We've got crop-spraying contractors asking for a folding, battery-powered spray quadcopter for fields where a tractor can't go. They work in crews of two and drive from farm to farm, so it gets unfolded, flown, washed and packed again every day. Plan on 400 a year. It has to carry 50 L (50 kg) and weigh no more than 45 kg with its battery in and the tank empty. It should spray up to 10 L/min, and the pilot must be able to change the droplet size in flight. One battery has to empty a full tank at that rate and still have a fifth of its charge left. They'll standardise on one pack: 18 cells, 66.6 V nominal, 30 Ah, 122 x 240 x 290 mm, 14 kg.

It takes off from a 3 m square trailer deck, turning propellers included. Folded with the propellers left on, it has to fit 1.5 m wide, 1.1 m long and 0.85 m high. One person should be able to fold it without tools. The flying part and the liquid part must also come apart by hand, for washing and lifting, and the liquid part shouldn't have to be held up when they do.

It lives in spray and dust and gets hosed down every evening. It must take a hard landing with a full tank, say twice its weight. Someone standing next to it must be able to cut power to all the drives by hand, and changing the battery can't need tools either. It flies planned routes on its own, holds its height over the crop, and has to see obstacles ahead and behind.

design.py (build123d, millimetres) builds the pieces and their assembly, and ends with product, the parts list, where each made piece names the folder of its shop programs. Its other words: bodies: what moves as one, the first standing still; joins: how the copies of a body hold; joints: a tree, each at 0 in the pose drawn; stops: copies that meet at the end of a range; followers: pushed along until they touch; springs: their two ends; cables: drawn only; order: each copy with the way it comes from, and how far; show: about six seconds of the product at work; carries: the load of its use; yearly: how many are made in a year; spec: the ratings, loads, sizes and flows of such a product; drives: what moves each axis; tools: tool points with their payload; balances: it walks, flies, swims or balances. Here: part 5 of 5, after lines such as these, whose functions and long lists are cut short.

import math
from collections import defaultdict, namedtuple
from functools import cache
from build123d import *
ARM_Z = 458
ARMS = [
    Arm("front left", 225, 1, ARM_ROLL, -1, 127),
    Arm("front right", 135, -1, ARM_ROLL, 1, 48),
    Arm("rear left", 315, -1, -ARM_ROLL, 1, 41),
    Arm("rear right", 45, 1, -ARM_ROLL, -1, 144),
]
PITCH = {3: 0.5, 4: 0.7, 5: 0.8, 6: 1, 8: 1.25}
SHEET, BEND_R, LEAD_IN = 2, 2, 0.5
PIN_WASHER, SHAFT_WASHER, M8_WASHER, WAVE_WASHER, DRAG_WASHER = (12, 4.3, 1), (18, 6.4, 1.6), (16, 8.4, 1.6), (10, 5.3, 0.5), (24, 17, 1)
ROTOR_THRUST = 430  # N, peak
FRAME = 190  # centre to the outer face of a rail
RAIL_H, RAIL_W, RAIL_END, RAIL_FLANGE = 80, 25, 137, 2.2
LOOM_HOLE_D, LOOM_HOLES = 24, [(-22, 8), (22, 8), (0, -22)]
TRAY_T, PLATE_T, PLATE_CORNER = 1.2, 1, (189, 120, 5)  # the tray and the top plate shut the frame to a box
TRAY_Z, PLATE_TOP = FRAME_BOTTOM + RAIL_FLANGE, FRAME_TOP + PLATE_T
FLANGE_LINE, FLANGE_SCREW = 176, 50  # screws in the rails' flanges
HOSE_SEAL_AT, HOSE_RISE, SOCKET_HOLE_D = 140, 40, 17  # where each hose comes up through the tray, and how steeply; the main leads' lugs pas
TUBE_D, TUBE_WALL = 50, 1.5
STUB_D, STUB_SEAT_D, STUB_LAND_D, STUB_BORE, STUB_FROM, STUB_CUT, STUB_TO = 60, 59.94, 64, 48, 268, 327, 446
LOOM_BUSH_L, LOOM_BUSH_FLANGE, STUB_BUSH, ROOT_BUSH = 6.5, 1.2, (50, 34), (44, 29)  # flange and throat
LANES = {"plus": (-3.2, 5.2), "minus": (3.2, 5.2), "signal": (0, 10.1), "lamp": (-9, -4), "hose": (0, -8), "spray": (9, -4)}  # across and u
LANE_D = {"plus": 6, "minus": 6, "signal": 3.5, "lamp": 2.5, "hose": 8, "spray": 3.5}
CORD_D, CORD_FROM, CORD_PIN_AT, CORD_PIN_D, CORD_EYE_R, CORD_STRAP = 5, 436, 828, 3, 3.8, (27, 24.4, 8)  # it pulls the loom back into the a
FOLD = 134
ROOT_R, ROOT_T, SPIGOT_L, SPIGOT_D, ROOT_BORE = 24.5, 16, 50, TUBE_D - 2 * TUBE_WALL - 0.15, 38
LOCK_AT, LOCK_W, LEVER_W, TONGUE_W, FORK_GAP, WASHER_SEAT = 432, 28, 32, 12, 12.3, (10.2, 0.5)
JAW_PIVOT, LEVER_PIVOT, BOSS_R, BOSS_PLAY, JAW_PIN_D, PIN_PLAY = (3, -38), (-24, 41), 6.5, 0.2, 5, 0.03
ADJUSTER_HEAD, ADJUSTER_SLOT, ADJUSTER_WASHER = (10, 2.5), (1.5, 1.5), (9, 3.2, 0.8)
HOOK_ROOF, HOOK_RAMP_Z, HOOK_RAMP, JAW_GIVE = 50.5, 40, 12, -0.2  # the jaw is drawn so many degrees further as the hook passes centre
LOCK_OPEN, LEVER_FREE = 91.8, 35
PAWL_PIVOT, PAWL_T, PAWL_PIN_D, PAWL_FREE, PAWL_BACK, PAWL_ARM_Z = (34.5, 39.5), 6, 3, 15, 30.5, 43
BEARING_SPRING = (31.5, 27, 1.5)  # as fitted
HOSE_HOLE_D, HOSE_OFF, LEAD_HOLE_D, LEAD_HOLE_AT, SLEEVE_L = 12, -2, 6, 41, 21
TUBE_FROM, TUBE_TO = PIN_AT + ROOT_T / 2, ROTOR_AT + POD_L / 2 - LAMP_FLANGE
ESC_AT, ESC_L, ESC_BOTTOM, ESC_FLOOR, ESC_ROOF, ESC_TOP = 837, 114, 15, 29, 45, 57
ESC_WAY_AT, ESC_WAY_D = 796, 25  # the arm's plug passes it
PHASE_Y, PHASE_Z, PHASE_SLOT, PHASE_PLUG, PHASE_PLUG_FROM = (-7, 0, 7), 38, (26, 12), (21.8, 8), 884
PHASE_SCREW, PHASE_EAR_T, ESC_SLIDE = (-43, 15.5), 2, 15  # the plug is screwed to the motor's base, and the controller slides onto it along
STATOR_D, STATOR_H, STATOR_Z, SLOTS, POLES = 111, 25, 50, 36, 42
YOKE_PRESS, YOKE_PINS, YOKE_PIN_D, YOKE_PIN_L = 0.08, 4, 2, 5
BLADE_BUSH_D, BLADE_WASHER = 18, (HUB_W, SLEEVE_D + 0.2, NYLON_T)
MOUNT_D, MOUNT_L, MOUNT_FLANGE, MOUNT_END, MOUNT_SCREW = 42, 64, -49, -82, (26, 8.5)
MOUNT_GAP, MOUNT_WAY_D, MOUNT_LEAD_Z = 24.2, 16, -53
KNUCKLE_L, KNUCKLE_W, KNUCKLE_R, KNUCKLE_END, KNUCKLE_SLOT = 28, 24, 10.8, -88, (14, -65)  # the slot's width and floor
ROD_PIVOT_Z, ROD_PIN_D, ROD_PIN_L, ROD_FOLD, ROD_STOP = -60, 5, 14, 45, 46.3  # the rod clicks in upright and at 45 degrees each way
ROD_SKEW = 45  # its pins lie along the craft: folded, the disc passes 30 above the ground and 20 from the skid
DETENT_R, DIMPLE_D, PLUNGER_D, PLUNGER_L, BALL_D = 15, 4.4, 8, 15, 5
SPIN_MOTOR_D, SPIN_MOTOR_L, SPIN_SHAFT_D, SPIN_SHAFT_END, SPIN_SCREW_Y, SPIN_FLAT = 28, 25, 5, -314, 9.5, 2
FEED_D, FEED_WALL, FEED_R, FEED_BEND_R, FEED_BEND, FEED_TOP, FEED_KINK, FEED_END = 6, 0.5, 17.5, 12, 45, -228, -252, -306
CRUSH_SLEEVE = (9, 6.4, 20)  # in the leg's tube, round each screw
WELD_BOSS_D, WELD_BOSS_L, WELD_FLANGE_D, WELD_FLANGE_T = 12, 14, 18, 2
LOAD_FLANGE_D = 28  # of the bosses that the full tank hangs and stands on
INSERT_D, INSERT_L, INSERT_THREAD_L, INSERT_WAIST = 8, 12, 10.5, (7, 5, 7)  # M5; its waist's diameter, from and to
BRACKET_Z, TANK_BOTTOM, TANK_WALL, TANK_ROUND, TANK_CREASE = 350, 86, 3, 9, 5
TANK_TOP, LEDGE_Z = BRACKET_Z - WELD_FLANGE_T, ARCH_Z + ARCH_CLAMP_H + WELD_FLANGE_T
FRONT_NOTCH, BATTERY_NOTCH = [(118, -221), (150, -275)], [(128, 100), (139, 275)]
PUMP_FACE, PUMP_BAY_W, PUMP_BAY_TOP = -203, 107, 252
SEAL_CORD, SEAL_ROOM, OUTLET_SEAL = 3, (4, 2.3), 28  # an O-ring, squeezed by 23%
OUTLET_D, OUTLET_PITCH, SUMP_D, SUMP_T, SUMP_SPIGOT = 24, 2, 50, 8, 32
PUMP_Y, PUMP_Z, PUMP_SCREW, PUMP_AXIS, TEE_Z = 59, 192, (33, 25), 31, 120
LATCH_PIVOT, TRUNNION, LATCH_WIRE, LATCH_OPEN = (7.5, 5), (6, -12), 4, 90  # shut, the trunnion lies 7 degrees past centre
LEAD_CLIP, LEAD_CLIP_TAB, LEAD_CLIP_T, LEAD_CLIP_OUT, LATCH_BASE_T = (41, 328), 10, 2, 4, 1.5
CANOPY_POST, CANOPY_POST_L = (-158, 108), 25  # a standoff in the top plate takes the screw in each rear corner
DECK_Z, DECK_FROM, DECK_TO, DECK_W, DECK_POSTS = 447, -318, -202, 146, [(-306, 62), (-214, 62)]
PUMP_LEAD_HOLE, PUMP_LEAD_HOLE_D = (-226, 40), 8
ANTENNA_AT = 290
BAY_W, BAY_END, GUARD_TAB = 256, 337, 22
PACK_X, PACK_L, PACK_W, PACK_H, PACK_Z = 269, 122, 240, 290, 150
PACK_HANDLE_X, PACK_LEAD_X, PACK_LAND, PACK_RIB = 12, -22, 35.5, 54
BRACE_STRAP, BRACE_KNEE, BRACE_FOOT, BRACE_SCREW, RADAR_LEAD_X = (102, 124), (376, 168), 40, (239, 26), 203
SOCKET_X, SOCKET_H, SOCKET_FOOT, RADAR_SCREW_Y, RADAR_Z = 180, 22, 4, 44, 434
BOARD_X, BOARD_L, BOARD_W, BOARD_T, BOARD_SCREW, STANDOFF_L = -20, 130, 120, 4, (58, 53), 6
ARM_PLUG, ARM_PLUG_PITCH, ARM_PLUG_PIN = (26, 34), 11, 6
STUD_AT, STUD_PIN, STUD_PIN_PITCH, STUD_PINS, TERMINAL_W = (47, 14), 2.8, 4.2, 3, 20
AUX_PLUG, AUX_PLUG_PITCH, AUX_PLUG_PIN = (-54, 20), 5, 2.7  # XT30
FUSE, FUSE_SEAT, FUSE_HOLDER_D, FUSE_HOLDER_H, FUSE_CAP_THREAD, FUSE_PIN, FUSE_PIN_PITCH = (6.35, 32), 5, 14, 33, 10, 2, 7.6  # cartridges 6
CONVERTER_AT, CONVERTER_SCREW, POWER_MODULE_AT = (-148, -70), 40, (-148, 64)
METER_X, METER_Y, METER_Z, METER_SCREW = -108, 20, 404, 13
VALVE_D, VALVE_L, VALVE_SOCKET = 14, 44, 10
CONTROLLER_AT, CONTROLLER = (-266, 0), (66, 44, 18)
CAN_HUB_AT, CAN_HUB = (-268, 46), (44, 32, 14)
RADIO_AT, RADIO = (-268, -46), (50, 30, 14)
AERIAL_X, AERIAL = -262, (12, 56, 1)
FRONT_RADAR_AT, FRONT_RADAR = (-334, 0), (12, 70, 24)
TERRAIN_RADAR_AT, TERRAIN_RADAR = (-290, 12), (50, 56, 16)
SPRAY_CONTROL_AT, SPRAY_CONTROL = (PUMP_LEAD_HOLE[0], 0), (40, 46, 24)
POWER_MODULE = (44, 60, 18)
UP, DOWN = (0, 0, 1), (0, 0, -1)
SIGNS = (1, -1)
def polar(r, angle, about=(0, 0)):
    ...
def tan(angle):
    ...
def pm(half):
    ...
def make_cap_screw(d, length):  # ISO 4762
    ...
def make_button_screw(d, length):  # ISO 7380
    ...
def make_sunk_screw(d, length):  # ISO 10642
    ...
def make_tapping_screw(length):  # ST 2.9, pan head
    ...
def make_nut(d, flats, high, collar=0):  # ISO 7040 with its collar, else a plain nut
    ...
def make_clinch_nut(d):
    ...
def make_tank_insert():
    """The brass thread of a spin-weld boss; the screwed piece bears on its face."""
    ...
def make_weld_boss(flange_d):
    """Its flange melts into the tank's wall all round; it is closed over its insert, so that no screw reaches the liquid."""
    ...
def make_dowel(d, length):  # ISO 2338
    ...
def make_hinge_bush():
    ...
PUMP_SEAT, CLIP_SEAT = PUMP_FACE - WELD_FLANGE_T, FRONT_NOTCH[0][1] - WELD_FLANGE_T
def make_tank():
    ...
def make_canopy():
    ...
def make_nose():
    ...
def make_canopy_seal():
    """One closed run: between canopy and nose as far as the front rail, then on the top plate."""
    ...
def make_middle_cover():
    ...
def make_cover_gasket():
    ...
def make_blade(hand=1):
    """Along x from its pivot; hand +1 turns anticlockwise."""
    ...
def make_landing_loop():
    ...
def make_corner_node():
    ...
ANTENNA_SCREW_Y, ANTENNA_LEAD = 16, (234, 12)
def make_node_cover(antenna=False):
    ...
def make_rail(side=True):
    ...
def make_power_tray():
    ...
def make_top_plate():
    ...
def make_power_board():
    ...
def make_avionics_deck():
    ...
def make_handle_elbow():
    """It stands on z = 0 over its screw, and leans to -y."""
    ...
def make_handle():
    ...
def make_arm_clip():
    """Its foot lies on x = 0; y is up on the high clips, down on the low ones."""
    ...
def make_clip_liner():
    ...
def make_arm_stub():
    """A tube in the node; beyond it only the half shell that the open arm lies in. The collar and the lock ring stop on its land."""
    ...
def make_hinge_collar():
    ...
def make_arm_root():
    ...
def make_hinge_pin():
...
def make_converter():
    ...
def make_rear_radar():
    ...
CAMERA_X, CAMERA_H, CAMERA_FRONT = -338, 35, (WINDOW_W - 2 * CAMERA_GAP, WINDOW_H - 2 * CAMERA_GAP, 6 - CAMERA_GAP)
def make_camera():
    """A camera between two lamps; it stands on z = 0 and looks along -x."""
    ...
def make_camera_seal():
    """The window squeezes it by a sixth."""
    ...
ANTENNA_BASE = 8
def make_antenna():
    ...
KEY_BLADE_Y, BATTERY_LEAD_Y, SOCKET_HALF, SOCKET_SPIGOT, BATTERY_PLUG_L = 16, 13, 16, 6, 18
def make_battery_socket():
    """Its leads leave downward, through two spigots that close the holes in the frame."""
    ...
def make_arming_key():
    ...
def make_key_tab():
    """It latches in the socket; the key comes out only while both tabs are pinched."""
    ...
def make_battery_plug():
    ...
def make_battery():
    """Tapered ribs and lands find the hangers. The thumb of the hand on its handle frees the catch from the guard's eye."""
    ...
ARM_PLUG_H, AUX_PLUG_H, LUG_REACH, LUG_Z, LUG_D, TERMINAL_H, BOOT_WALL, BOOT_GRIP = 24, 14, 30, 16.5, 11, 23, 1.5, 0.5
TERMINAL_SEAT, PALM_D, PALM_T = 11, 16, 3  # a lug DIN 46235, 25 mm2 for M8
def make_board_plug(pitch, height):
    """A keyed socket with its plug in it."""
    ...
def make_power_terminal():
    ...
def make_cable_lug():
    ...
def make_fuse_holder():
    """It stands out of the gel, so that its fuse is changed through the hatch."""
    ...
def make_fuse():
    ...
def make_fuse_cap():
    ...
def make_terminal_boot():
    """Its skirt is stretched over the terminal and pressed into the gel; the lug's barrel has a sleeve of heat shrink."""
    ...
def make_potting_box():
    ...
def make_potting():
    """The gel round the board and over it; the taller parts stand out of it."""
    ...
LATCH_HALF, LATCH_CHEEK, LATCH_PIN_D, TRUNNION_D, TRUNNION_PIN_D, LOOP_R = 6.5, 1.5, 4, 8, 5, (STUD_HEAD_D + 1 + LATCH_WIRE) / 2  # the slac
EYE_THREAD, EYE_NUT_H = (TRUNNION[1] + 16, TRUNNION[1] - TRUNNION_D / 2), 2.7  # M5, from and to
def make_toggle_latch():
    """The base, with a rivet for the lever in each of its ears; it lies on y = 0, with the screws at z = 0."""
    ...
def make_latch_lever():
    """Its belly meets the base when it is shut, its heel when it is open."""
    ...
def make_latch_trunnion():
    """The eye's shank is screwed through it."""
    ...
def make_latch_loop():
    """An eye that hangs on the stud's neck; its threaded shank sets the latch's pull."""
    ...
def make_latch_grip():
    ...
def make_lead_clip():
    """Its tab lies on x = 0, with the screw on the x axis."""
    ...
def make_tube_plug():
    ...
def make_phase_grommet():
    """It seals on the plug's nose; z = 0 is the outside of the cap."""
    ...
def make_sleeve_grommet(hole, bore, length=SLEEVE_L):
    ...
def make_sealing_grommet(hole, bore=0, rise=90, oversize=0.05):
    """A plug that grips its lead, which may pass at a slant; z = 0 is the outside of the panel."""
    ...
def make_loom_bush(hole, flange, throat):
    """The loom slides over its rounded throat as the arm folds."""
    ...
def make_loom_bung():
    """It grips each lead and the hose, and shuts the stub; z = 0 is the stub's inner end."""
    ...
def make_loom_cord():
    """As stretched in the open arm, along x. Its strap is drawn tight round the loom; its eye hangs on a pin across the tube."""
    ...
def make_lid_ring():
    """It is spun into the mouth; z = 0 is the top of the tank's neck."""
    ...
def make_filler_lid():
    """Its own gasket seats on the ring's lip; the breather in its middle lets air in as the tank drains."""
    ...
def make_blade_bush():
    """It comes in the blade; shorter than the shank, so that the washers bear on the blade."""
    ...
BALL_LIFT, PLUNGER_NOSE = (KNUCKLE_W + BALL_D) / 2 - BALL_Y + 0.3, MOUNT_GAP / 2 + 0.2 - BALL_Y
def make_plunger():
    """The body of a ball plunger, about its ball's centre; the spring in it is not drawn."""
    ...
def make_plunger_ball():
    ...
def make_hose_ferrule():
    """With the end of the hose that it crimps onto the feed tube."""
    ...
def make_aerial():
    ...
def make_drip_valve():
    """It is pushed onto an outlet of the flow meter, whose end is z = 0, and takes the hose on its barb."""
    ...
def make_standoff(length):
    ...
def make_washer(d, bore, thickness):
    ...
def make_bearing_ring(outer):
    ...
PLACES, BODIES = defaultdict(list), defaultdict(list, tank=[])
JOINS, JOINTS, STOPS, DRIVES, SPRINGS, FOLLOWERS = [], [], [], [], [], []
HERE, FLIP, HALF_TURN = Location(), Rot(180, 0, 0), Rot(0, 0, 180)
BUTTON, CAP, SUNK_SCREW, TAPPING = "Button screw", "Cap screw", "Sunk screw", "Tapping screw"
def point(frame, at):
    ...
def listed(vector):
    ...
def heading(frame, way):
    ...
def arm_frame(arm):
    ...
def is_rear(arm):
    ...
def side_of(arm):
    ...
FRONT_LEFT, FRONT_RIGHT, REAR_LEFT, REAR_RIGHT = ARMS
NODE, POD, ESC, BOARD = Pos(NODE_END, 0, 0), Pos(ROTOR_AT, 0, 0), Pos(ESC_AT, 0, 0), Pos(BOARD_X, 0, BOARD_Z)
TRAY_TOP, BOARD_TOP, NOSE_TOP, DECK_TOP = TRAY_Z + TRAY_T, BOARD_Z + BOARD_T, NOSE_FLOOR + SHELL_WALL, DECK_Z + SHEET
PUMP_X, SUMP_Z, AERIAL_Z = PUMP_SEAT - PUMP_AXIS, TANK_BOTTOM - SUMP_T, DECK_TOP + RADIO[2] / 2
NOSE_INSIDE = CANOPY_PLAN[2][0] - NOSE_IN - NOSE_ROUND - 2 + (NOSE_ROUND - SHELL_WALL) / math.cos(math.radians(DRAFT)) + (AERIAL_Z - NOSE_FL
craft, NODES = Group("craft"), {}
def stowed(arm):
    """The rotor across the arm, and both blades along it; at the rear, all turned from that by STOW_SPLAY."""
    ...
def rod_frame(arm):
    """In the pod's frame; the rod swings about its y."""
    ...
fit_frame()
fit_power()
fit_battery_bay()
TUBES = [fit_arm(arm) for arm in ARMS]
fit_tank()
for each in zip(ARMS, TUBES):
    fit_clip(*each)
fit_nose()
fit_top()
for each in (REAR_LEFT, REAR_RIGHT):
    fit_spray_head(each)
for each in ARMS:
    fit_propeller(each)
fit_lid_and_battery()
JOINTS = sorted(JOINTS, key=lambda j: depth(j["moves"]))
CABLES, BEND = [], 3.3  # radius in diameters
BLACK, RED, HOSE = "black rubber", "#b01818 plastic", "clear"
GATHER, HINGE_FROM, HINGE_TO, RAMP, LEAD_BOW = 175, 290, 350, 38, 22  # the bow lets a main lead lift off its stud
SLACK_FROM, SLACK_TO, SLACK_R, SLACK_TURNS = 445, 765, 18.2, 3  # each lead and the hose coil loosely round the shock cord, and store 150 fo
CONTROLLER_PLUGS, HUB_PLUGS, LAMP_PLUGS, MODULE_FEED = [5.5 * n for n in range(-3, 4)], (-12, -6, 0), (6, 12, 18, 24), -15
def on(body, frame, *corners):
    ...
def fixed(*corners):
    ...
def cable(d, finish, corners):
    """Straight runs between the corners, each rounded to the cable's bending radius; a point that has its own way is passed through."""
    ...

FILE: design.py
def spiral(lane, share):
    """It swells from the lane and returns to it."""
    (y, z), swell = LANES[lane], math.sin(math.pi / 2 * min(1, 5 * share, 5 - 5 * share)) ** 2
    radius = math.hypot(y, z) + swell * (SLACK_R - math.hypot(y, z))
    return Vector(SLACK_FROM + share * (SLACK_TO - SLACK_FROM), *polar(radius, math.degrees(math.atan2(z, y)) + 360 * SLACK_TURNS * wound(share)))


def wound(share, ease=0.15):
    """The share of its turns that lies behind; the twist begins and ends gently."""
    near = min(share, 1 - share)
    turned_by = (near ** 2 / (2 * ease) if near < ease else near - ease / 2) / (1 - ease)
    return turned_by if share < 0.5 else 1 - turned_by


def down_arm(arm, lane, *beyond):
    """Through the node, the stub, the fold joint and its slack, and on to corners in the outer arm."""
    frame, body, (y, z), steps = arm_frame(arm), arm.name + " arm", LANES[lane], 6 * SLACK_TURNS
    slack = [(body, point(frame, spiral(lane, n / steps)), Vector(heading(frame, spiral(lane, min(n / steps + 0.001, 1)) - spiral(lane, max(n / steps - 0.001, 0))))) for n in range(steps + 1)]
    return on("frame", frame, (GATHER, y, z), (HINGE_FROM, y, z)) + on(body, frame, (HINGE_TO, y, z)) + slack + on(body, frame, *beyond)


def to_esc(arm, lane, crossing):
    """Up a ramp through the hole under the speed controller."""
    (y, z), wall, end = LANES[lane], ESC_FLOOR - 3, ESC_AT + ESC_MODULE[0]
    return down_arm(arm, lane, (crossing - (wall - z) / tan(RAMP), y, z), (end, y, wall + (end - crossing) * tan(RAMP)))


def from_controller(y, hole):
    """From a plug of the flight controller back through a hole in the front rail."""
    x, z = CONTROLLER_AT[0] + CONTROLLER[0] / 2 + PLUG_OUT, DECK_TOP + CONTROLLER[2] / 2
    return fixed((x, y, z), (x + 8, y, z), (-FRAME - 8, *hole), (-FRAME + 20, *hole))

def wire_arm(arm, lamp_plug):
    s, rear, body, frame = side_of(arm), is_rear(arm), arm.name + " arm", arm_frame(arm)
    x, top = BOARD_X + (ARM_PLUG[0] if rear else -ARM_PLUG[0]), BOARD_TOP + ARM_PLUG_H
    for lane, finish, pin in (("plus", RED, s), ("minus", BLACK, -s)):
        plug = (x + pin * ARM_PLUG_PITCH / 2, s * ARM_PLUG[1])
        cable(LANE_D[lane], finish, fixed((*plug, top), (*plug, top + 25)) + to_esc(arm, lane, ESC_WAY_AT + 2))
    if rear:
        cable(3.5, BLACK, from_controller(s * CONTROLLER_PLUGS[4], (s * 16, 466)) + fixed((-90, s * 62, 470), (50, s * 62, 474)) + to_esc(arm, "signal", ESC_WAY_AT - 3.8))
    else:
        cable(3.5, BLACK, from_controller(s * CONTROLLER_PLUGS[5], (s * 22, 462)) + to_esc(arm, "signal", ESC_WAY_AT - 3.8))
        y, z = ANTENNA_LEAD[1], RAIL_H / 2 + ANTENNA_BASE - 2
        cable(3, BLACK, from_controller(s * CONTROLLER_PLUGS[6], (s * 28, 466))
              + on("frame", frame, (GATHER + 10, y, 10), (ANTENNA_LEAD[0] - 1, y, 10), (ANTENNA_LEAD[0] - 1, y, z), (ANTENNA_AT - 13, y, z)))
    x, y, z = POWER_MODULE_AT[0] + POWER_MODULE[0] / 2 + PLUG_OUT, POWER_MODULE_AT[1] + lamp_plug, TRAY_TOP + POWER_MODULE[2] / 2
    across_frame = [(x + 12, -72, 450 + rear * 3)] * (s < 0) + [(50, s * 72, 450)] * rear
    cable(2.5, BLACK, fixed((x, y, z), (x + 12, y, z), (x + 12, y, 450 + rear * 3), *across_frame) + down_arm(arm, "lamp", (TUBE_TO - LAMP_BACK, *LANES["lamp"])))
    for y in PHASE_Y:
        cable(5, BLACK, on(body, frame * POD, (PHASE_SCREW[0] - 3, y, PHASE_Z + PHASE_PLUG[1] / 2), (PHASE_SCREW[0] - 3, y, STATOR_Z - 5)))


def wire_spray(arm):
    s, body, pod = side_of(arm), arm.name + " arm", arm_frame(arm) * POD
    x, y, z = SPRAY_CONTROL_AT[0], s * (SPRAY_CONTROL[0] / 2 + PLUG_OUT), NOSE_TOP + SPRAY_CONTROL[2] / 2
    entry = (PUMP_X - PUMP_SOCKET[0], s * PUMP_Y)
    hole, clip, top = s * PUMP_LEAD_HOLE[1], (CLIP_SEAT - LEAD_CLIP_OUT, s * LEAD_CLIP[0]), PUMP_Z + PUMP_TOP
    cable(4, BLACK, fixed((x, y, z), (x, hole, z), (x, hole, 385)) + on("tank", HERE, (*clip, LEAD_CLIP[1] + 20), (*clip, LEAD_CLIP[1] - 15), (*entry, top + PUMP_PLUG[1] + 16), (*entry, top + PUMP_PLUG[1])))
    outlet, corner, meter = (PUMP_X, s * (PUMP_Y + PUMP_OUTLET_Y)), (FRONT_NOTCH[0][1] - 6, s * (FRONT_NOTCH[0][0] - 6)), (s * METER_Y, METER_Z)
    cable(8, HOSE, on("tank", HERE, (*outlet, PUMP_Z + PUMP_OUTLET_Z), (*outlet, top), (*corner, PUMP_BAY_TOP + 30))
          + fixed((*corner, METER_Z), (METER_X - METER_BARB - 30, *meter), (METER_X - METER_BARB, *meter)))
    rise = HOSE_SEAL_AT - (TRAY_Z + TRAY_T / 2 - METER_Z) / tan(HOSE_RISE)
    cable(8, HOSE, fixed((METER_X + METER_BARB + VALVE_L - VALVE_SOCKET, *meter), (METER_Y, *meter)) + on("frame", arm_frame(arm), (rise, 0, METER_Z - ARM_Z)) + down_arm(arm, "hose")
          + on(body, pod, (-112, *LANES["hose"]), (-58, 0, 10), (HOSE_OFF, 0, 10), (HOSE_OFF, 0, MOUNT_FLANGE))
          + on(arm.name + " rod", pod, (HOSE_OFF, 0, KNUCKLE_END), (HOSE_OFF, 0, FEED_TOP + 2)))
    drop = HOSE_OFF + 7
    cable(3.5, BLACK, fixed((x + SPRAY_CONTROL[1] / 2, s * 7, 434), (-130, s * 7, 434), (-98, s * 70, 426), (35, s * 70, 426), (60, s * 74, 442)) + down_arm(arm, "spray")
          + on(body, pod, (12, *LANES["spray"]), (LEAD_HOLE_AT, 0, -4), (LEAD_HOLE_AT, 0, -48), (58, 0, -74))
          + on(body, pod * rod_frame(arm), (52, 0, -95), (31, 0, MOUNT_LEAD_Z), (drop, 0, MOUNT_LEAD_Z))
          + on(arm.name + " rod", pod, (drop, 0, KNUCKLE_END), (drop, 0, SPIN_MOTOR_TOP)))


def wire_supply():
    socket, lug = PLATE_TOP + SOCKET_H / 2, BOARD_TOP + LUG_Z
    for finish, s in zip((RED, BLACK), SIGNS):
        lead, y = (PACK_X + PACK_LEAD_X, s * BATTERY_LEAD_Y), s * STUD_AT[1]
        cable(10, finish, fixed((*lead, PACK_Z + PACK_H), (*lead, socket), (SOCKET_X + SOCKET_HALF + BATTERY_PLUG_L - 0.1, lead[1], socket)))
        cable(10, finish, fixed((FLANGE_LINE, y, PLATE_TOP - SOCKET_SPIGOT), (FLANGE_LINE, y, lug), (120, y + s * LEAD_BOW, lug), (75, y, lug), (BOARD_X + STUD_AT[0] + LUG_REACH, y, lug)))
    top, z = BOARD_TOP + AUX_PLUG_H, TRAY_TOP + POWER_MODULE[2] / 2
    for s, x, y in ((1, POWER_MODULE_AT[0] + POWER_MODULE[0] / 2 + PLUG_OUT, POWER_MODULE_AT[1] + MODULE_FEED), (-1, CONVERTER_AT[0] + 22, CONVERTER_AT[1] + 20)):
        plug = (BOARD_X + AUX_PLUG[0], s * AUX_PLUG[1])
        cable(4, BLACK, fixed((*plug, top), (*plug, top + 16), (-104, y, top + 16), (-104, y, z), (x, y, z)))
    back = SPRAY_CONTROL_AT[0] + SPRAY_CONTROL[1] / 2
    cable(4, BLACK, fixed((CONVERTER_AT[0], CONVERTER_AT[1] + CONVERTER_SCREW - 6, 429), (CONVERTER_AT[0], 0, 429), (back, 0, 429)))
    cable(3, BLACK, fixed((METER_X, 0, TRAY_Z), (METER_X, 0, 439), (back, 0, 439)))
    cable(3.5, BLACK, from_controller(0, (18, 472)) + fixed((-152, 45, 462), (-152, 45, TRAY_TOP + POWER_MODULE[2])))
    branch = Vector(PUMP_X, 0, TEE_Z) + Vector(TEE_WAY) * TEE_BRANCH
    barb = SUMP_Z - OUTLET_DROP
    cable(14, HOSE, on("tank", HERE, (-OUTLET_BARB, 0, barb), (-90, 0, barb), tuple(branch + Vector(TEE_WAY) * 32), tuple(branch)))


def wire_avionics():
    x, z, slot = CAN_HUB_AT[0] - CAN_HUB[0] / 2 - PLUG_OUT, DECK_TOP + CAN_HUB[2] / 2, DECK_FROM + 11
    terrain, spray, radar = [CAN_HUB_AT[1] + y for y in HUB_PLUGS]
    cable(2.5, BLACK, fixed((slot, terrain, NOSE_TOP + TERRAIN_RADAR[2]), (slot, terrain, z), (x, terrain, z)))
    cable(2.5, BLACK, fixed((SPRAY_CONTROL_AT[0] - SPRAY_CONTROL[1] / 2, 12, 439), (-265, 12, 439), (-285, spray, 439), (slot, spray, 439), (slot, spray, z), (x, spray, z)))
    cable(2.5, BLACK, fixed((FRONT_RADAR_AT[0] + FRONT_RADAR[0] / 2, 28, 466), (-319, 28, 466), (-304, radar, z), (x, radar, z)))
    cable(2.5, BLACK, fixed((CAMERA_X + 5, -38, 440), (CAMERA_X + 5, -48, 440), (-321, -48, z), (RADIO_AT[0] - RADIO[0] / 2 - PLUG_OUT, -48, z)))
    for s in SIGNS:
        cable(2.5, BLACK, fixed((-255, s * 14, DECK_TOP + CONTROLLER[2]), (-255, s * 14, 478), (-255, s * 40, 478), (-255, s * 40, DECK_TOP + CAN_HUB[2])))
    side, top, wall = RADIO_AT[1] - RADIO[1] / 2, DECK_TOP + RADIO[2], NOSE_INSIDE - AERIAL[2]
    cable(2, BLACK, fixed((AERIAL_X, side, AERIAL_Z), (AERIAL_X, -wall, AERIAL_Z)))
    cable(2, BLACK, fixed((AERIAL_X, side + 8, top), (AERIAL_X, side + 8, top + 12), (AERIAL_X, wall + 0.5, top + 12)))
    outside, rear, hole = BAY_W / 2 + 11, BAY_END + 8, (-LOOM_HOLES[0][0], ARM_Z + LOOM_HOLES[0][1])
    cable(2.5, BLACK, fixed((CAN_HUB_AT[0] + CAN_HUB[0] / 2 + PLUG_OUT, CAN_HUB_AT[1], z), (-228, CAN_HUB_AT[1], z), (-200, 25, 472), (-170, 25, 472), (-90, 8, 488), (50, 30, 474), (150, *hole),
                            (RADAR_LEAD_X, *hole), (RADAR_LEAD_X, outside, hole[1]), (260, outside - 6, 448), (rear, outside - 6, 448), (rear, 60, 443), (rear, RADAR_SCREW_Y - 6, 443)))


for each in zip((FRONT_LEFT, REAR_LEFT, REAR_RIGHT, FRONT_RIGHT), LAMP_PLUGS):
    wire_arm(*each)
for each in (REAR_LEFT, REAR_RIGHT):
    wire_spray(each)
wire_supply()
wire_avionics()


def copies(piece, name):
    return [place * piece for place in PLACES[name]]


if __name__ == "__main__":
    assembly = Compound(children=[
        *copies(make_corner_node(), "Corner node"),  # Corner node
        *copies(make_rail(), "Side rail"),  # Side rail
        *copies(make_clinch_nut(4), "Clinch nut M4"),  # Clinch nut M4
        *copies(make_power_tray(), "Power tray"),  # Power tray
        *copies(make_standoff(STANDOFF_L), "Standoff"),  # Standoff
        *copies(make_standoff(CANOPY_POST_L), "Canopy post"),  # Canopy post
        *copies(make_sealing_grommet(LOOM_HOLE_D, 8.2, HOSE_RISE, 0.1), "Hose seal"),  # Hose seal
        *copies(make_flow_meter(), "Flow meter"),  # Flow meter
        *copies(make_rail(side=False), "Cross rail"),  # Cross rail
        *copies(make_sleeve_grommet(LOOM_HOLE_D, LOOM_HOLE_D - 3, SHEET + 1), "Loom grommet"),  # Loom grommet
        *copies(make_sealing_grommet(LOOM_HOLE_D, 2.6), "Sealing grommet"),  # Sealing grommet
        *copies(make_sealing_grommet(LOOM_HOLE_D), "Blind grommet"),  # Blind grommet
        *copies(make_potting_box(), "Potting box"),  # Potting box
        *copies(make_power_board(), "Power board"),  # Power board
        *copies(make_board_plug(ARM_PLUG_PITCH, ARM_PLUG_H), "Arm plug"),  # Arm plug
        *copies(make_board_plug(AUX_PLUG_PITCH, AUX_PLUG_H), "Service plug"),  # Service plug
        *copies(make_power_terminal(), "Power terminal"),  # Power terminal
        *copies(make_cable_lug(), "Cable lug"),  # Cable lug
        *copies(make_nut(8, 13, 6.8), "Terminal nut"),  # Terminal nut
        *copies(make_fuse_holder(), "Fuse holder"),  # Fuse holder
        *copies(make_fuse(), "Fuse"),  # Fuse
        *copies(make_fuse_cap(), "Fuse cap"),  # Fuse cap
        *copies(make_potting(), "Potting"),  # Potting
        *copies(make_terminal_boot(), "Terminal boot"),  # Terminal boot
        *copies(make_converter(), "Pump converter"),  # Pump converter
        *copies(make_unit(*POWER_MODULE, back=(MODULE_FEED, *LAMP_PLUGS)), "Power module"),  # Power module
        *copies(make_battery_guard(), "Battery guard"),  # Battery guard
        *copies(make_sealing_grommet(5, 2.6), "Radar grommet"),  # Radar grommet
        *copies(make_rear_radar(), "Rear radar"),  # Rear radar
        *copies(make_pack_hanger(), "Pack hanger"),  # Pack hanger
        *copies(make_clinch_nut(5), "Clinch nut M5"),  # Clinch nut M5
        *copies(make_pack_floor(), "Pack floor"),  # Pack floor
        *copies(make_pack_brace(), "Pack brace"),  # Pack brace
        *copies(make_nut(5, 8, 4.7, 1.5), "Lock nut"),  # Lock nut
        *copies(make_arm_stub(), "Arm stub"),  # Arm stub
        *copies(make_loom_bush(STUB_BORE, *STUB_BUSH), "Stub bush"),  # Stub bush
        *copies(make_hinge_collar(), "Hinge collar"),  # Hinge collar
        *copies(make_lock_ring(), "Lock ring"),  # Lock ring
        *copies(make_node_cover(antenna=True), "Antenna cover"),  # Antenna cover
        *copies(make_antenna(), "Antenna"),  # Antenna
        *copies(make_node_cover(), "Node cover"),  # Node cover
        *copies(make_arm_tube(), "Front arm tube"),  # Front arm tube
        *copies(make_arm_root(), "Arm root"),  # Arm root
        *copies(make_loom_bush(ROOT_BORE, *ROOT_BUSH), "Root bush"),  # Root bush
        *copies(make_loom_bung(), "Loom bung"),  # Loom bung
        *copies(make_loom_cord(), "Loom cord"),  # Loom cord
        *copies(make_dowel(CORD_PIN_D, TUBE_D), "Cord pin"),  # Cord pin
        *copies(make_hinge_bush(), "Hinge bush"),  # Hinge bush
        *copies(make_esc_case(), "ESC case"),  # ESC case
        *copies(make_esc_pad(), "ESC pad"),  # ESC pad
        *copies(make_esc_module(), "Speed controller"),  # Speed controller
        *copies(make_phase_plug(), "Phase plug"),  # Phase plug
        *copies(make_esc_cap(), "ESC inner cap"),  # ESC inner cap
        *copies(make_esc_cap(phases=True), "ESC outer cap"),  # ESC outer cap
        *copies(make_phase_grommet(), "Phase grommet"),  # Phase grommet
        *copies(make_esc_strap(), "ESC strap"),  # ESC strap
        *copies(make_pod_clamp(), "Pod clamp"),  # Pod clamp
        *copies(make_washer(*BEARING_SPRING), "Bearing spring"),  # Bearing spring
        *copies(make_motor_base(), "Motor base"),  # Motor base
        *copies(make_stator(), "Stator"),  # Stator
        *copies(make_bearing_ring(outer=True), "Bearing outer ring"),  # Bearing outer ring
        *copies(make_bearing_ring(outer=False), "Bearing inner ring"),  # Bearing inner ring
        *copies(make_inner_spacer(), "Inner spacer"),  # Inner spacer
        *copies(make_outer_spacer(), "Outer spacer"),  # Outer spacer
        *copies(make_motor_bell(), "Motor bell"),  # Motor bell
        *copies(make_motor_shaft(), "Motor shaft"),  # Motor shaft
        *copies(make_rotor_yoke(), "Rotor yoke"),  # Rotor yoke
        *copies(make_dowel(YOKE_PIN_D, YOKE_PIN_L), "Yoke pin"),  # Yoke pin
        *copies(make_magnet_ring(), "Magnet ring"),  # Magnet ring
        *copies(make_washer(*SHAFT_WASHER), "Shaft washer"),  # Shaft washer
        *copies(make_lamp(), "Lamp"),  # Lamp
        *copies(make_lamp_lens(), "Lamp lens"),  # Lamp lens
        *copies(make_hinge_pin(), "Hinge pin"),  # Hinge pin
        *copies(make_washer(*PIN_WASHER), "Pin washer"),  # Pin washer
        *copies(make_washer(*WAVE_WASHER), "Wave washer"),  # Wave washer
        *copies(make_lock_jaw(), "Lock jaw"),  # Lock jaw
        *copies(make_jaw_liner(), "Jaw liner"),  # Jaw liner
        *copies(make_lock_lever(), "Lock lever"),  # Lock lever
        *copies(make_dowel(JAW_PIN_D, LOCK_W), "Jaw pin"),  # Jaw pin
        *copies(make_lock_adjuster(), "Lock adjuster"),  # Lock adjuster
        *copies(make_washer(*ADJUSTER_WASHER), "Adjuster washer"),  # Adjuster washer
        *copies(make_pawl_spring(), "Pawl spring"),  # Pawl spring
        *copies(make_safety_pawl(), "Safety pawl"),  # Safety pawl
        *copies(make_dowel(PAWL_PIN_D, LEVER_W), "Pawl pin"),  # Pawl pin
        *copies(make_arm_tube(rear=True), "Rear arm tube"),  # Rear arm tube
        *copies(make_sleeve_grommet(HOSE_HOLE_D, 8.5), "Hose grommet"),  # Hose grommet
        *copies(make_sleeve_grommet(LEAD_HOLE_D, 4), "Lead grommet"),  # Lead grommet
        *copies(make_leg_saddle(), "Leg saddle"),  # Leg saddle
        *copies(make_saddle_liner(), "Saddle liner"),  # Saddle liner
        *copies(make_tank_post(), "Tank post"),  # Tank post
        *copies(make_tank(), "Tank"),  # Tank
        *copies(make_weld_boss(WELD_FLANGE_D), "Tank boss"),  # Tank boss
        *copies(make_tank_insert(), "Tank insert"),  # Tank insert
        *copies(make_weld_boss(LOAD_FLANGE_D), "Tank load boss"),  # Tank load boss
        *copies(make_tank_insert(), "Tank load insert"),  # Tank load insert
        *copies(make_sump_boss(), "Sump boss"),  # Sump boss
        *copies(make_o_ring(OUTLET_SEAL), "Outlet seal"),  # Outlet seal
        *copies(make_tank_outlet(), "Tank outlet"),  # Tank outlet
        *copies(make_pump(), "Pump"),  # Pump
        *copies(make_pump_rotor(), "Pump rotor"),  # Pump rotor
        *copies(make_outlet_elbow(), "Outlet elbow"),  # Outlet elbow
        *copies(make_port_plug(), "Port plug"),  # Port plug
        *copies(make_hose_plug(), "Hose plug"),  # Hose plug
        *copies(make_pump_plug(), "Pump plug"),  # Pump plug
        *copies(make_inlet_tee(), "Inlet tee"),  # Inlet tee
        *copies(make_inlet_elbow(), "Inlet elbow"),  # Inlet elbow
        *copies(make_lead_clip(), "Lead clip"),  # Lead clip
        *copies(make_latch_bracket(), "Latch bracket"),  # Latch bracket
        *copies(make_landing_loop(), "Landing loop"),  # Landing loop
        *copies(make_washer(*CRUSH_SLEEVE), "Crush sleeve"),  # Crush sleeve
        *copies(make_tube_plug(), "Tube plug"),  # Tube plug
        *copies(make_arch_clamp(), "Arch clamp"),  # Arch clamp
        *copies(make_leg_cap(), "Leg cap"),  # Leg cap
        *copies(make_toggle_latch(), "Toggle latch"),  # Toggle latch
        *copies(make_latch_lever(), "Latch lever"),  # Latch lever
        *copies(make_latch_loop(), "Latch loop"),  # Latch loop
        *copies(make_latch_trunnion(), "Latch trunnion"),  # Latch trunnion
        *copies(make_nut(5, 8, EYE_NUT_H), "Latch nut"),  # Latch nut
        *copies(make_latch_grip(), "Latch grip"),  # Latch grip
        *copies(make_latch_stud(), "Latch stud"),  # Latch stud
        *copies(make_arm_clip(), "Arm clip"),  # Arm clip
        *copies(make_clip_liner(), "Clip liner"),  # Clip liner
        *copies(make_nose(), "Nose tray"),  # Nose tray
        *copies(make_camera(), "Camera"),  # Camera
        *copies(make_camera_seal(), "Camera seal"),  # Camera seal
        *copies(make_sealing_grommet(PUMP_LEAD_HOLE_D, 4), "Pump lead grommet"),  # Pump lead grommet
        *copies(make_unit(*FRONT_RADAR), "Front radar"),  # Front radar
        *copies(make_unit(*TERRAIN_RADAR), "Terrain radar"),  # Terrain radar
        *copies(make_aerial(), "Radio aerial"),  # Radio aerial
        *copies(make_unit(*SPRAY_CONTROL, front=[0], back=[0]), "Spray controller"),  # Spray controller
        *copies(make_avionics_deck(), "Avionics deck"),  # Avionics deck
        *copies(make_tapping_screw(9.5), "Tapping screw"),  # Tapping screw
        *copies(make_unit(*CONTROLLER, back=CONTROLLER_PLUGS), "Flight controller"),  # Flight controller
        *copies(make_unit(*CAN_HUB, front=HUB_PLUGS, back=[0]), "CAN hub"),  # CAN hub
        *copies(make_unit(*RADIO, front=[-2]), "Radio"),  # Radio
        *copies(make_top_plate(), "Top plate"),  # Top plate
        *copies(make_canopy(), "Canopy"),  # Canopy
        *copies(make_canopy_seal(), "Canopy seal"),  # Canopy seal
        *copies(make_middle_cover(), "Middle cover"),  # Middle cover
        *copies(make_cover_gasket(), "Cover gasket"),  # Cover gasket
        *copies(make_handle(), "Handle"),  # Handle
        *copies(make_handle_elbow(), "Handle elbow"),  # Handle elbow
        *copies(make_battery_socket(), "Battery socket"),  # Battery socket
        *copies(make_head_housing(), "Head housing"),  # Head housing
        *copies(make_disc_motor(), "Disc motor"),  # Disc motor
        *copies(make_disc_shaft(), "Disc motor shaft"),  # Disc motor shaft
        *copies(make_feed_tube(), "Feed tube"),  # Feed tube
        *copies(make_hose_ferrule(), "Hose ferrule"),  # Hose ferrule
        *copies(make_drip_valve(), "Drip valve"),  # Drip valve
        *copies(make_spray_disc(), "Spray disc"),  # Spray disc
        *copies(make_disc_plate(), "Disc plate"),  # Disc plate
        *copies(make_spray_rod(), "Spray rod"),  # Spray rod
        *copies(make_rod_mount(), "Rod mount"),  # Rod mount
        *copies(make_rod_mount(ROD_SKEW), "Right rod mount"),  # Right rod mount
        *copies(make_rod_knuckle(), "Rod knuckle"),  # Rod knuckle
        *copies(make_dowel(ROD_PIN_D, ROD_PIN_L), "Rod pin"),  # Rod pin
        *copies(make_plunger(), "Ball plunger"),  # Ball plunger
        *copies(make_plunger_ball(), "Plunger ball"),  # Plunger ball
        *copies(make_head_cap(), "Head cap"),  # Head cap
        *copies(make_propeller_hub(), "Propeller hub"),  # Propeller hub
        *copies(make_blade_sleeve(), "Blade sleeve"),  # Blade sleeve
        *copies(make_washer(*DRAG_WASHER), "Drag washer"),  # Drag washer
        *copies(make_washer(*BLADE_WASHER), "Blade washer"),  # Blade washer
        *copies(make_blade(-1), "Blade CW"),  # Blade CW
        *copies(make_blade_bush(), "Blade bush"),  # Blade bush
        *copies(make_hub_plate(), "Hub plate"),  # Hub plate
        *copies(make_washer(*M8_WASHER), "Bolt washer"),  # Bolt washer
        *copies(make_blade(1), "Blade CCW"),  # Blade CCW
        *copies(make_lid_ring(), "Lid ring"),  # Lid ring
        *copies(make_filler_lid(), "Filler lid"),  # Filler lid
        *copies(make_battery(), "Battery"),  # Battery
        *copies(make_battery_plug(), "Battery plug"),  # Battery plug
        *copies(make_arming_key(), "Arming key"),  # Arming key
        *copies(make_key_tab(), "Key tab"),  # Key tab
        *copies(make_button_screw(3, 5), "Button screw M3x5"),  # Button screw M3x5
        *copies(make_button_screw(3, 6), "Button screw M3x6"),  # Button screw M3x6
        *copies(make_button_screw(3, 8), "Button screw M3x8"),  # Button screw M3x8
        *copies(make_button_screw(3, 12), "Button screw M3x12"),  # Button screw M3x12
        *copies(make_button_screw(4, 6), "Button screw M4x6"),  # Button screw M4x6
        *copies(make_button_screw(4, 8), "Button screw M4x8"),  # Button screw M4x8
        *copies(make_button_screw(4, 10), "Button screw M4x10"),  # Button screw M4x10
        *copies(make_button_screw(4, 12), "Button screw M4x12"),  # Button screw M4x12
        *copies(make_button_screw(5, 6), "Button screw M5x6"),  # Button screw M5x6
        *copies(make_button_screw(5, 10), "Button screw M5x10"),  # Button screw M5x10
        *copies(make_button_screw(5, 12), "Button screw M5x12"),  # Button screw M5x12
        *copies(make_button_screw(5, 25), "Button screw M5x25"),  # Button screw M5x25
        *copies(make_button_screw(6, 12), "Button screw M6x12"),  # Button screw M6x12
        *copies(make_button_screw(6, 16), "Button screw M6x16"),  # Button screw M6x16
        *copies(make_button_screw(8, 35), "Button screw M8x35"),  # Button screw M8x35
        *copies(make_cap_screw(4, 12), "Cap screw M4x12"),  # Cap screw M4x12
        *copies(make_cap_screw(4, 16), "Cap screw M4x16"),  # Cap screw M4x16
        *copies(make_cap_screw(4, 40), "Cap screw M4x40"),  # Cap screw M4x40
        *copies(make_cap_screw(5, 25), "Cap screw M5x25"),  # Cap screw M5x25
        *copies(make_cap_screw(5, 50), "Cap screw M5x50"),  # Cap screw M5x50
        *copies(make_cap_screw(6, 30), "Cap screw M6x30"),  # Cap screw M6x30
        *copies(make_cap_screw(6, 45), "Cap screw M6x45"),  # Cap screw M6x45

        *copies(make_sunk_screw(5, 10), "Sunk screw M5x10"),  # Sunk screw M5x10
        *copies(make_sunk_screw(6, 12), "Sunk screw M6x12"),  # Sunk screw M6x12
        *copies(make_sunk_screw(6, 35), "Sunk screw M6x35"),  # Sunk screw M6x35
    ])


# ---------------------------------------------------------------- product

AL, AL_SHEET, AL_PROFILE, AL_HARD, STAINLESS = "aluminium 6061-T6", "aluminium 5052-H32", "aluminium 6063-T6", "aluminium 7075-T6", "stainless steel 303"
ANODISED, PAINTED, PLASTIC, STEEL = "#17181a anodised", "#17181a paint", "#151617 plastic", "stainless steel"
MADE = [
    (AL, ANODISED, ["Corner node", "Front arm tube", "Rear arm tube", "Pod clamp", "Motor base", "Motor bell", "Handle", "Handle elbow", "Arm clip", "Tank post",
                    "Rod mount", "Right rod mount", "Rod knuckle", "Spray rod", "Head cap", "Hub plate"]),
    (AL, "#c0201e anodised", ["Safety pawl"]),
    (AL, PAINTED, ["Landing loop"]),
    (AL, "aluminium", ["Head housing", "Inner spacer", "Outer spacer"]),
    (AL_HARD, ANODISED, ["Arm stub", "Hinge collar", "Arm root", "Lock ring", "Lock jaw", "Lock lever", "Propeller hub"]),
    (AL_PROFILE, ANODISED, ["Side rail", "Cross rail", "ESC case", "Leg saddle", "Leg cap", "Arch clamp"]),
    (AL_SHEET, ANODISED, ["Node cover", "Antenna cover", "Power tray", "Top plate", "Avionics deck", "Battery guard", "Pack hanger", "Pack floor", "Pack brace", "Latch bracket",
                          "ESC inner cap", "ESC outer cap", "ESC strap", "ESC pad"]),
    (STAINLESS, STEEL, ["Latch stud", "Lock adjuster"]),
    ("stainless steel 304", STEEL, ["Pawl spring"]),
    ("stainless steel 316", STEEL, ["Feed tube"]),
    ("stainless steel 420", STEEL, ["Motor shaft", "Hinge pin", "Blade sleeve"]),
    ("mild steel S235", PAINTED, ["Rotor yoke"]),
    ("rubber EPDM", BLACK, ["Clip liner", "Jaw liner", "Saddle liner"]),  # 40 Shore A
    ("HDPE", "#f1f1ee plastic", ["Tank"]),
    ("foam", BLACK, ["Cover gasket"]),  # closed-cell EPDM
    ("ASA", "#5cc8f2 plastic", ["Canopy"]),
    ("ASA", PLASTIC, ["Nose tray"]),
    ("ASA", "#2b3038 plastic", ["Middle cover"]),
    ("PC", "clear", ["Lamp lens"]),
    ("acetal (POM)", PLASTIC, ["Spray disc", "Disc plate"]),
    ("FR4", "green plastic", ["Power board"]),
]
STANDARD = {"Clinch nut M4": "CLINCH M4", "Clinch nut M5": "CLINCH M5", "Standoff": "STANDOFF M3x6", "Canopy post": "STANDOFF M3x25",
            "Lock nut": "ISO7040 M5", "Terminal nut": "ISO4032 M8", "Wave washer": "DIN137 M5",
            "Bolt washer": "ISO7089 M8", "Yoke pin": "ISO2338 2x5", "Pawl pin": "ISO2338 3x32", "Rod pin": "ISO2338 5x14",
            "Jaw pin": "ISO2338 5x28", "Cord pin": "ISO2338 3x50",
            "Bearing outer ring": "BEARING 6002", "Bearing inner ring": "BEARING 6002", TAPPING: "TAPPING 2.9x9.5"}
SCREW_STANDARDS = {BUTTON: "ISO7380", CAP: "ISO4762", SUNK_SCREW: "ISO10642"}
MOTOR = "frameless outrunner motor 111 x 25, 36 slots and 42 poles, 60 rpm/V, 18S, 89 A, 130 A peak"
PUMP = "diaphragm pump with brushless motor 48 V 60 W and push-pull lead socket, 8 L/min, 0.5 MPa, IP67 plugged or open"
DISC_MOTOR = "sealed brushless motor 28 x 25, 48 V 150 W, 10000 rpm"
LID = "sprayer tank screw lid 120 with breather valve, FKM gasket and HDPE ring for spin welding"
LATCH = "adjustable stainless toggle latch with M5 eye bolt, lock nut, safety catch and red grip, 3000 N"
WELD_BOSS = "blind spin-weld boss of HDPE, flange 18, for a hole of 12, with a brass thread M5"
LOAD_BOSS = "blind spin-weld boss of HDPE, flange 28, for a hole of 12, with a brass thread M5"
BLADES = "folding blades of carbon-filled nylon for a 48 inch propeller, root 14 with a brass bush of 12, 3200 rpm, in matched pairs of either hand"
KEY = "latching isolator bridge key 300 A, 500 A peak"
PLUNGER = "stainless spring plunger M8 x 15 with a ball of 5, 36 to 60 N"
FUSE_HOLDER = "upright board fuse holder 6.3 x 32 with sealed screw cap, 16 A, 250 V DC"
BOUGHT = {  # what it is sold as, finish, material, grams
    "Stator": (MOTOR, "copper", "steel", 900),
    "Magnet ring": (MOTOR, "nickel", "steel", 148),
    "Speed controller": ("potted sensorless speed controller 18S, 110 A in each phase, 180 A peak, CAN", PLASTIC, "epoxy", 150),
    "Phase plug": ("keyed three-pole flange plug, 110 A, 180 A peak", PLASTIC, "PA6", 16),
    "Lamp": ("LED navigation lamp 12 V 3 W with reflector", "chrome", "aluminium", 20),
    "Pump": (PUMP, PLASTIC, "PP", 560),
    "Pump rotor": (PUMP, STEEL, "steel", 125),
    "Disc motor": (DISC_MOTOR, PLASTIC, "aluminium", 60),
    "Disc motor shaft": (DISC_MOTOR, STEEL, "stainless steel", 6),
    "Inlet tee": ("push-in tee 10 with hose barb, FKM seals", PLASTIC, "acetal", 12),
    "Inlet elbow": ("push-in stem elbow 10, FKM seals", PLASTIC, "acetal", 8),
    "Outlet elbow": ("push-in stem elbow 8 with quick coupling for a plug of 10, shuts off when parted, FKM seals", PLASTIC, "acetal", 12),
    "Hose plug": ("quick coupling plug 10 with hose barb 6.5, shuts off when parted, FKM seals", PLASTIC, "acetal", 5),
    "Pump plug": ("push-pull plug 10 for a lead of 4, 60 V, 3 A, IP67 plugged or open", PLASTIC, "PA6", 5),
    "Port plug": ("push-in blanking plug 8", PLASTIC, "acetal", 1),
    "Tank outlet": ("screw-in tank outlet M24 x 2 with strainer and swivel barb 10, FKM seals", PLASTIC, "PP", 22),
    "Sump boss": ("spin-weld tank fitting M24 x 2", "#f1f1ee plastic", "HDPE", 13),
    "Flow meter": ("two-channel turbine flow meter 1 to 10 L/min, 5 V", PLASTIC, "PP", 80),
    "Battery": ("lithium smart battery 18S 66.6 V 30 Ah with protection, thermistors, fuse, handle and catch", "#2a2c30 plastic", "ABS", 14000),
    "Battery plug": ("keyed touch-proof battery plug with two recessed female contacts of 8, 300 A, 500 A peak", PLASTIC, "PA6", 35),
    "Battery socket": ("battery socket with two shrouded pins of 8, 300 A, 500 A peak, with anti-spark isolator switch", PLASTIC, "PA6", 110),
    "Arming key": (KEY, "#e8741e plastic", "PA6", 45),
    "Key tab": (KEY, "#e8741e plastic", "PA6", 0.5),
    "Arm plug": ("keyed board socket and plug with two 6 mm pins, 80 A, 150 A peak", "#e8b81e plastic", "PA6", 15),
    "Service plug": ("XT30 board socket and plug, 15 A", "#e8b81e plastic", "PA6", 3),
    "Power terminal": ("M8 stud board terminal with 9 pins, 500 A", "brass", "brass", 36),
    "Cable lug": ("crimp lug DIN 46235, 25 mm2 for M8", "tin", "copper", 12),
    "Fuse holder": (FUSE_HOLDER, PLASTIC, "PBT", 7),
    "Fuse cap": (FUSE_HOLDER, PLASTIC, "PBT", 2),
    "Fuse": ("sand-filled ceramic fuse 6.3 x 32, 10 A, 250 V DC, breaks 10 kA", "white", "ceramic", 3),
    "Terminal boot": ("insulating boot for an M8 terminal", BLACK, "silicone", 4),
    "Potting box": ("potting box 136 x 126 x 13", PLASTIC, "ABS", 24),
    "Potting": ("re-enterable polyurethane potting gel", "clear", "polyurethane", 120),
    "Pump converter": ("sealed buck-boost converter 40-90 V to 48 V 10 A, fused", "aluminium", "aluminium", 140),
    "Power module": ("sealed dual-redundant power module 24-90 V to 12 V 5 A, with hold-up, fused", PLASTIC, "aluminium", 70),
    "Flight controller": ("flight controller 12 V 4 W with gyros, barometer and RTK receiver, IP67", PLASTIC, "aluminium", 90),
    "CAN hub": ("potted CAN hub 12 V, IP67", PLASTIC, "ABS", 25),
    "Radio": ("2.4 GHz control and video radio 12 V 3 W, IP67", PLASTIC, "aluminium", 40),
    "Radio aerial": ("self-adhesive 2.4 GHz dipole with coax and plug", PLASTIC, "PET", 2),
    "Spray controller": ("spray controller 48 V: two pump outputs, two disc drivers, flow input, potted, IP67", PLASTIC, "aluminium", 60),
    "Camera": ("FPV camera with two LED lamps, 12 V 6 W, IP67", PLASTIC, "ABS", 60),
    "Front radar": ("24 GHz obstacle radar 12 V 2 W, IP67", PLASTIC, "ABS", 40),
    "Rear radar": ("24 GHz obstacle radar 12 V 2 W, flanged, IP67", PLASTIC, "ABS", 45),
    "Terrain radar": ("24 GHz terrain radar 12 V 2 W, IP67", PLASTIC, "ABS", 55),
    "Antenna": ("helical GNSS antenna with compass", PLASTIC, "ABS", 35),
    "Toggle latch": (LATCH, STEEL, "stainless steel", 12),
    "Latch lever": (LATCH, STEEL, "stainless steel", 14),
    "Latch loop": (LATCH, STEEL, "stainless steel", 13),
    "Latch trunnion": (LATCH, STEEL, "stainless steel", 3),
    "Latch nut": (LATCH, STEEL, "stainless steel", 1),
    "Latch grip": (LATCH, "#d8202a plastic", "PVC", 3),
    "Tank boss": (WELD_BOSS, "#f1f1ee plastic", "HDPE", 1.2),
    "Tank insert": (WELD_BOSS, "brass", "brass", 3.2),
    "Tank load boss": (LOAD_BOSS, "#f1f1ee plastic", "HDPE", 1.9),
    "Tank load insert": (LOAD_BOSS, "brass", "brass", 3.2),
    "Hinge bush": ("flanged steel-backed PTFE bush ISO 3547, 8 x 10 x 9.5", "zinc steel", "steel", 2),
    "Pin washer": ("washer ISO 7093 M4, stainless", STEEL, "stainless steel", 1),
    "Adjuster washer": ("washer ISO 7093 M3, stainless", STEEL, "stainless steel", 0.4),
    "Shaft washer": ("washer ISO 7093 M6, stainless", STEEL, "stainless steel", 3),
    "Crush sleeve": ("aluminium spacer 9 x 6.4 x 20", "aluminium", "aluminium", 2),
    "Tube plug": ("rubber plug for tube 25 x 1.5", BLACK, "rubber EPDM", 3),
    "Phase grommet": ("plug sealing grommet for a slot 26 x 12", BLACK, "rubber EPDM", 1),
    "Loom grommet": ("open grommet 24 x 21 for a panel of 2", BLACK, "rubber EPDM", 1),
    "Sealing grommet": ("membrane grommet 24 for a lead of 2.5", BLACK, "rubber EPDM", 2),
    "Blind grommet": ("blind grommet 24", BLACK, "rubber EPDM", 2),
    "Hose seal": ("angled membrane grommet 24 for a hose of 8", BLACK, "rubber EPDM", 2),
    "Radar grommet": ("grommet 5 x 2.5", BLACK, "rubber EPDM", 0.2),
    "Pump lead grommet": ("sealing grommet 8 for a lead of 4", BLACK, "rubber EPDM", 0.3),
    "Camera seal": ("flat rubber sealing ring 3 x 7, 220 round", BLACK, "rubber EPDM", 5),
    "Stub bush": ("nylon cable bush 48 x 34 with rounded throat", PLASTIC, "PA6", 9),
    "Root bush": ("nylon cable bush 38 x 29 with rounded throat", PLASTIC, "PA6", 5),
    "Loom bung": ("slit multi-hole sealing insert for a bore of 48, spare holes plugged", BLACK, "rubber EPDM", 31),
    "Loom cord": ("sheathed shock cord 5, 290 free, with an eye and a cable strap", BLACK, "rubber EPDM", 9),
    "Bearing spring": ("stainless wave spring for a bearing of 32, 3 free, 90 N at 1.5", STEEL, "stainless steel", 1),
    "Ball plunger": (PLUNGER, STEEL, "stainless steel", 4),
    "Plunger ball": (PLUNGER, STEEL, "stainless steel", 0.5),
    "Blade washer": ("nylon friction washer 36 x 12.2 x 1.6", "black plastic", "PA6", 2),
    "Drag washer": ("stainless wave spring washer 24 x 17 x 0.35, 1.5 free, 55 N at 1", STEEL, "stainless steel", 1),
    "Blade CW": (BLADES, "#6f84a6 plastic", "PA6-CF20", 282),
    "Blade CCW": (BLADES, "#6f84a6 plastic", "PA6-CF20", 282),
    "Blade bush": (BLADES, "brass", "brass", 16),
    "Hose ferrule": ("stainless crimp ferrule 10 x 14 for a hose of 8", STEEL, "stainless steel", 2),
    "Drip valve": ("in-line check valve, opens at 0.3 bar, push-in 8 to a barb, FKM seals", PLASTIC, "acetal", 6),
    "Hose grommet": ("sleeve grommet 12 x 8.5 x 21", BLACK, "rubber EPDM", 1),
    "Lead grommet": ("sleeve grommet 6 x 4 x 21", BLACK, "rubber EPDM", 1),
    "Lead clip": ("open nylon snap clip for a lead of 4", "white plastic", "PA6", 1),
    "Lid ring": (LID, PLASTIC, "HDPE", 30),
    "Filler lid": (LID, PLASTIC, "PP", 60),
    "Canopy seal": ("self-adhesive hollow D-profile foam seal 5 x 6, for gaps of 2.5 to 4.5", BLACK, "foam", 4),
}


def thread(d, start, end, male=False, pitch=None):
    return {"male": male, "d": d, "pitch": pitch or PITCH[d], "from": listed(start), "to": listed(end)}


THREADS = {
    **{name: [thread(5, (0, 0, 0), (0, 0, -INSERT_THREAD_L))] for name in ("Tank insert", "Tank load insert")},
    "Sump boss": [thread(OUTLET_D, (0, 0, 0), (0, 0, OUTLET_THREAD_L), pitch=OUTLET_PITCH)],
    "Tank outlet": [thread(OUTLET_D, (0, 0, 0), (0, 0, OUTLET_THREAD_L), True, OUTLET_PITCH)],
    "Ball plunger": [thread(PLUNGER_D, (0, 0, PLUNGER_NOSE + PLUNGER_L), (0, 0, PLUNGER_NOSE), True)],
    "Latch loop": [thread(5, *[(0, TRUNNION[0], z) for z in EYE_THREAD], True)],
    "Latch trunnion": [thread(5, *[(0, TRUNNION[0], TRUNNION[1] + z) for z in pm(TRUNNION_D / 2)])],
    "Latch nut": [thread(5, (0, 0, 0), (0, 0, EYE_NUT_H))],
    "Power terminal": [thread(8, (0, 0, TERMINAL_H), (0, 0, TERMINAL_SEAT), True)],
    "Fuse holder": [thread(FUSE_CAP_THREAD, (0, 0, FUSE_HOLDER_H), (0, 0, FUSE_HOLDER_H - 7), pitch=1)],
    "Fuse cap": [thread(FUSE_CAP_THREAD, (0, 0, FUSE_HOLDER_H), (0, 0, FUSE_HOLDER_H - 6), True, 1)],
    "Flow meter": [thread(4, (x, 0, 0), (x, 0, -10)) for x in pm(METER_SCREW)],
    "Disc motor": [thread(3, (0, y, HEAD_ROOM_Z), (0, y, HEAD_ROOM_Z + 6)) for y in pm(SPIN_SCREW_Y)],
    "Disc motor shaft": [thread(3, (0, 0, SPIN_SHAFT_END), (0, 0, SPIN_SHAFT_END + 8))],
}
PIECES = {name: {"folder": name.lower().replace(" ", "_"), "material": material, "finish": finish} for material, finish, names in MADE for name in names}
PIECES |= {name: {"bought": standard} for name, standard in STANDARD.items()}
PIECES |= {name: {"bought": f"{standard} {name.split()[-1]}"} for kind, standard in SCREW_STANDARDS.items() for name in PLACES if name.startswith(kind)}
for name, piece in PIECES.items():  # screws, nuts, pins and washers work in spray and are washed daily: A4-80, springs and clinch nuts in their stainless grades
    if "bought" in piece and not name.startswith("Bearing"):
        piece |= {"material": "stainless steel", "finish": STEEL}
PIECES |= {name: dict(zip(("bought", "finish", "material", "grams"), row)) for name, row in BOUGHT.items()}
PIECES["Outlet seal"] = {"bought": f"ORING {OUTLET_SEAL}x{SEAL_CORD}", "material": "rubber FKM"}
PIECES["Key tab"]["flexible"] = True
for name, threads in THREADS.items():
    PIECES[name]["threads"] = threads

FEED_MOUTHS = {"in": (HOSE_OFF, 0, FEED_TOP), "out": (-FEED_R, 0, FEED_END + 2)}
SHOW_TURNS = 1080
STOWED = {name: angle for arm in ARMS for name, angle in stowed(arm).items()}
SHOW = [
    {"light": True, "seconds": 0.2},
    {"move": {drive["joint"]: SHOW_TURNS + STOWED.get(drive["joint"], 0) for drive in DRIVES}, "seconds": 2.6},
    {"move": {name: angle for name, angle in STOWED.items() if "blade" in name} | {arm.name + " pawl": PAWL_FREE for arm in ARMS}, "seconds": 0.5},
    {"move": {arm.name + " jaw": JAW_GIVE for arm in ARMS}, "seconds": 0.1},
    {"move": {arm.name + " lever": LEVER_FREE for arm in ARMS}, "seconds": 0.3},
    {"move": {arm.name + " jaw": LOCK_OPEN for arm in ARMS} | {arm.name + " pawl": 0 for arm in ARMS}, "seconds": 0.3},
    {"move": {arm.name + " arm": FOLD for arm in ARMS[:2]}, "seconds": 0.9},
    {"move": {arm.name + " jaw": 0 for arm in ARMS[:2]} | {arm.name + " rod": ROD_FOLD for arm in ARMS[2:]}, "seconds": 0.3},
    {"move": {arm.name + " arm": FOLD for arm in ARMS[2:]}, "seconds": 0.9},
]

product = {
    "name": "Folding spray quadcopter, 50 L",
    "yearly": 400,
    "pieces": PIECES,
    "bodies": dict(BODIES),
    "joins": JOINS,
    "joints": JOINTS,
    "stops": STOPS,
    "springs": SPRINGS,
    "followers": FOLLOWERS,
    "drives": DRIVES,
    "tools": [{"on": "Tank-1", "at": [0, 0, (TANK_TOP + TANK_BOTTOM) / 2], "payload_kg": 50}],
    "balances": True,
    # 54 to 75.6 V, 210 A in loaded hover (7 minutes to a reserve of 20%) and 480 A for seconds: fused battery, plug, socket with the latched arming key
    #   (pulling it cuts every drive), two 25 mm2 leads with lugs, booted terminals, the potted power board.
    #   Four speed controllers, 49 to 58 A from the pack in hover and 120 A for seconds: a plug and two 8 AWG leads down each arm;
    #   each sits on its motor's plug, from which three 10 AWG leads (81 A in hover, 130 A peak) rise to the stator.
    # 48 V, 10 A: pump converter on an XT30 behind a 10 A cartridge fuse on the board (it breaks 10 kA; the pack gives 1.7 kA), to the spray controller;
    #   from it a lead to each pump (1.3 A) and each disc motor (3.2 A); the flow meter's lead to it.
    # 12 V, 5 A: power module (two converters, each able alone, from 24 V up) on an XT30 behind its own 10 A fuse, to the four lamps (0.25 A each) and the flight controller.
    #   From the flight controller: a CAN lead down each arm, a coax to each GNSS antenna, the radio with the camera and a coax to each of its two aerials,
    #   the CAN hub with three radars and the spray controller.
    # Liquid: sump strainer, tee, two pumps, flow meter, two drip valves against siphoning, a hose down each rear arm and rod, the feed tube over the disc.
    #   Each hose goes over its barb and has an ear clamp; it is drawn only to the barb's tip. The pumps' leads and hoses have couplings at the tank
    "cables": CABLES,
    "order": craft.steps,
    "show": SHOW,
    "carries": [{"on": ["Tank-1"], "newtons": 490}],
    "spec": {
        "grams": 45000,
        "volts": 66.6,
        "watts": 14000,
        "loads": [{"on": f"Propeller hub-{n}", "newtons": ROTOR_THRUST, "way": list(UP)} for n in (1, 3)],
        "flows": [
            {"of": "water", "bar": 0, "in": [0, 0, TANK_TOP - 20], "out": [2 - OUTLET_BARB, 0, SUMP_Z - OUTLET_DROP], "bore": 7},
            *[{"of": "water", "bar": 1, "bore": 4.5, **{end: listed(point(arm_frame(arm) * POD, at)) for end, at in FEED_MOUTHS.items()}} for arm in (REAR_LEFT, REAR_RIGHT)],
        ],
    },
}
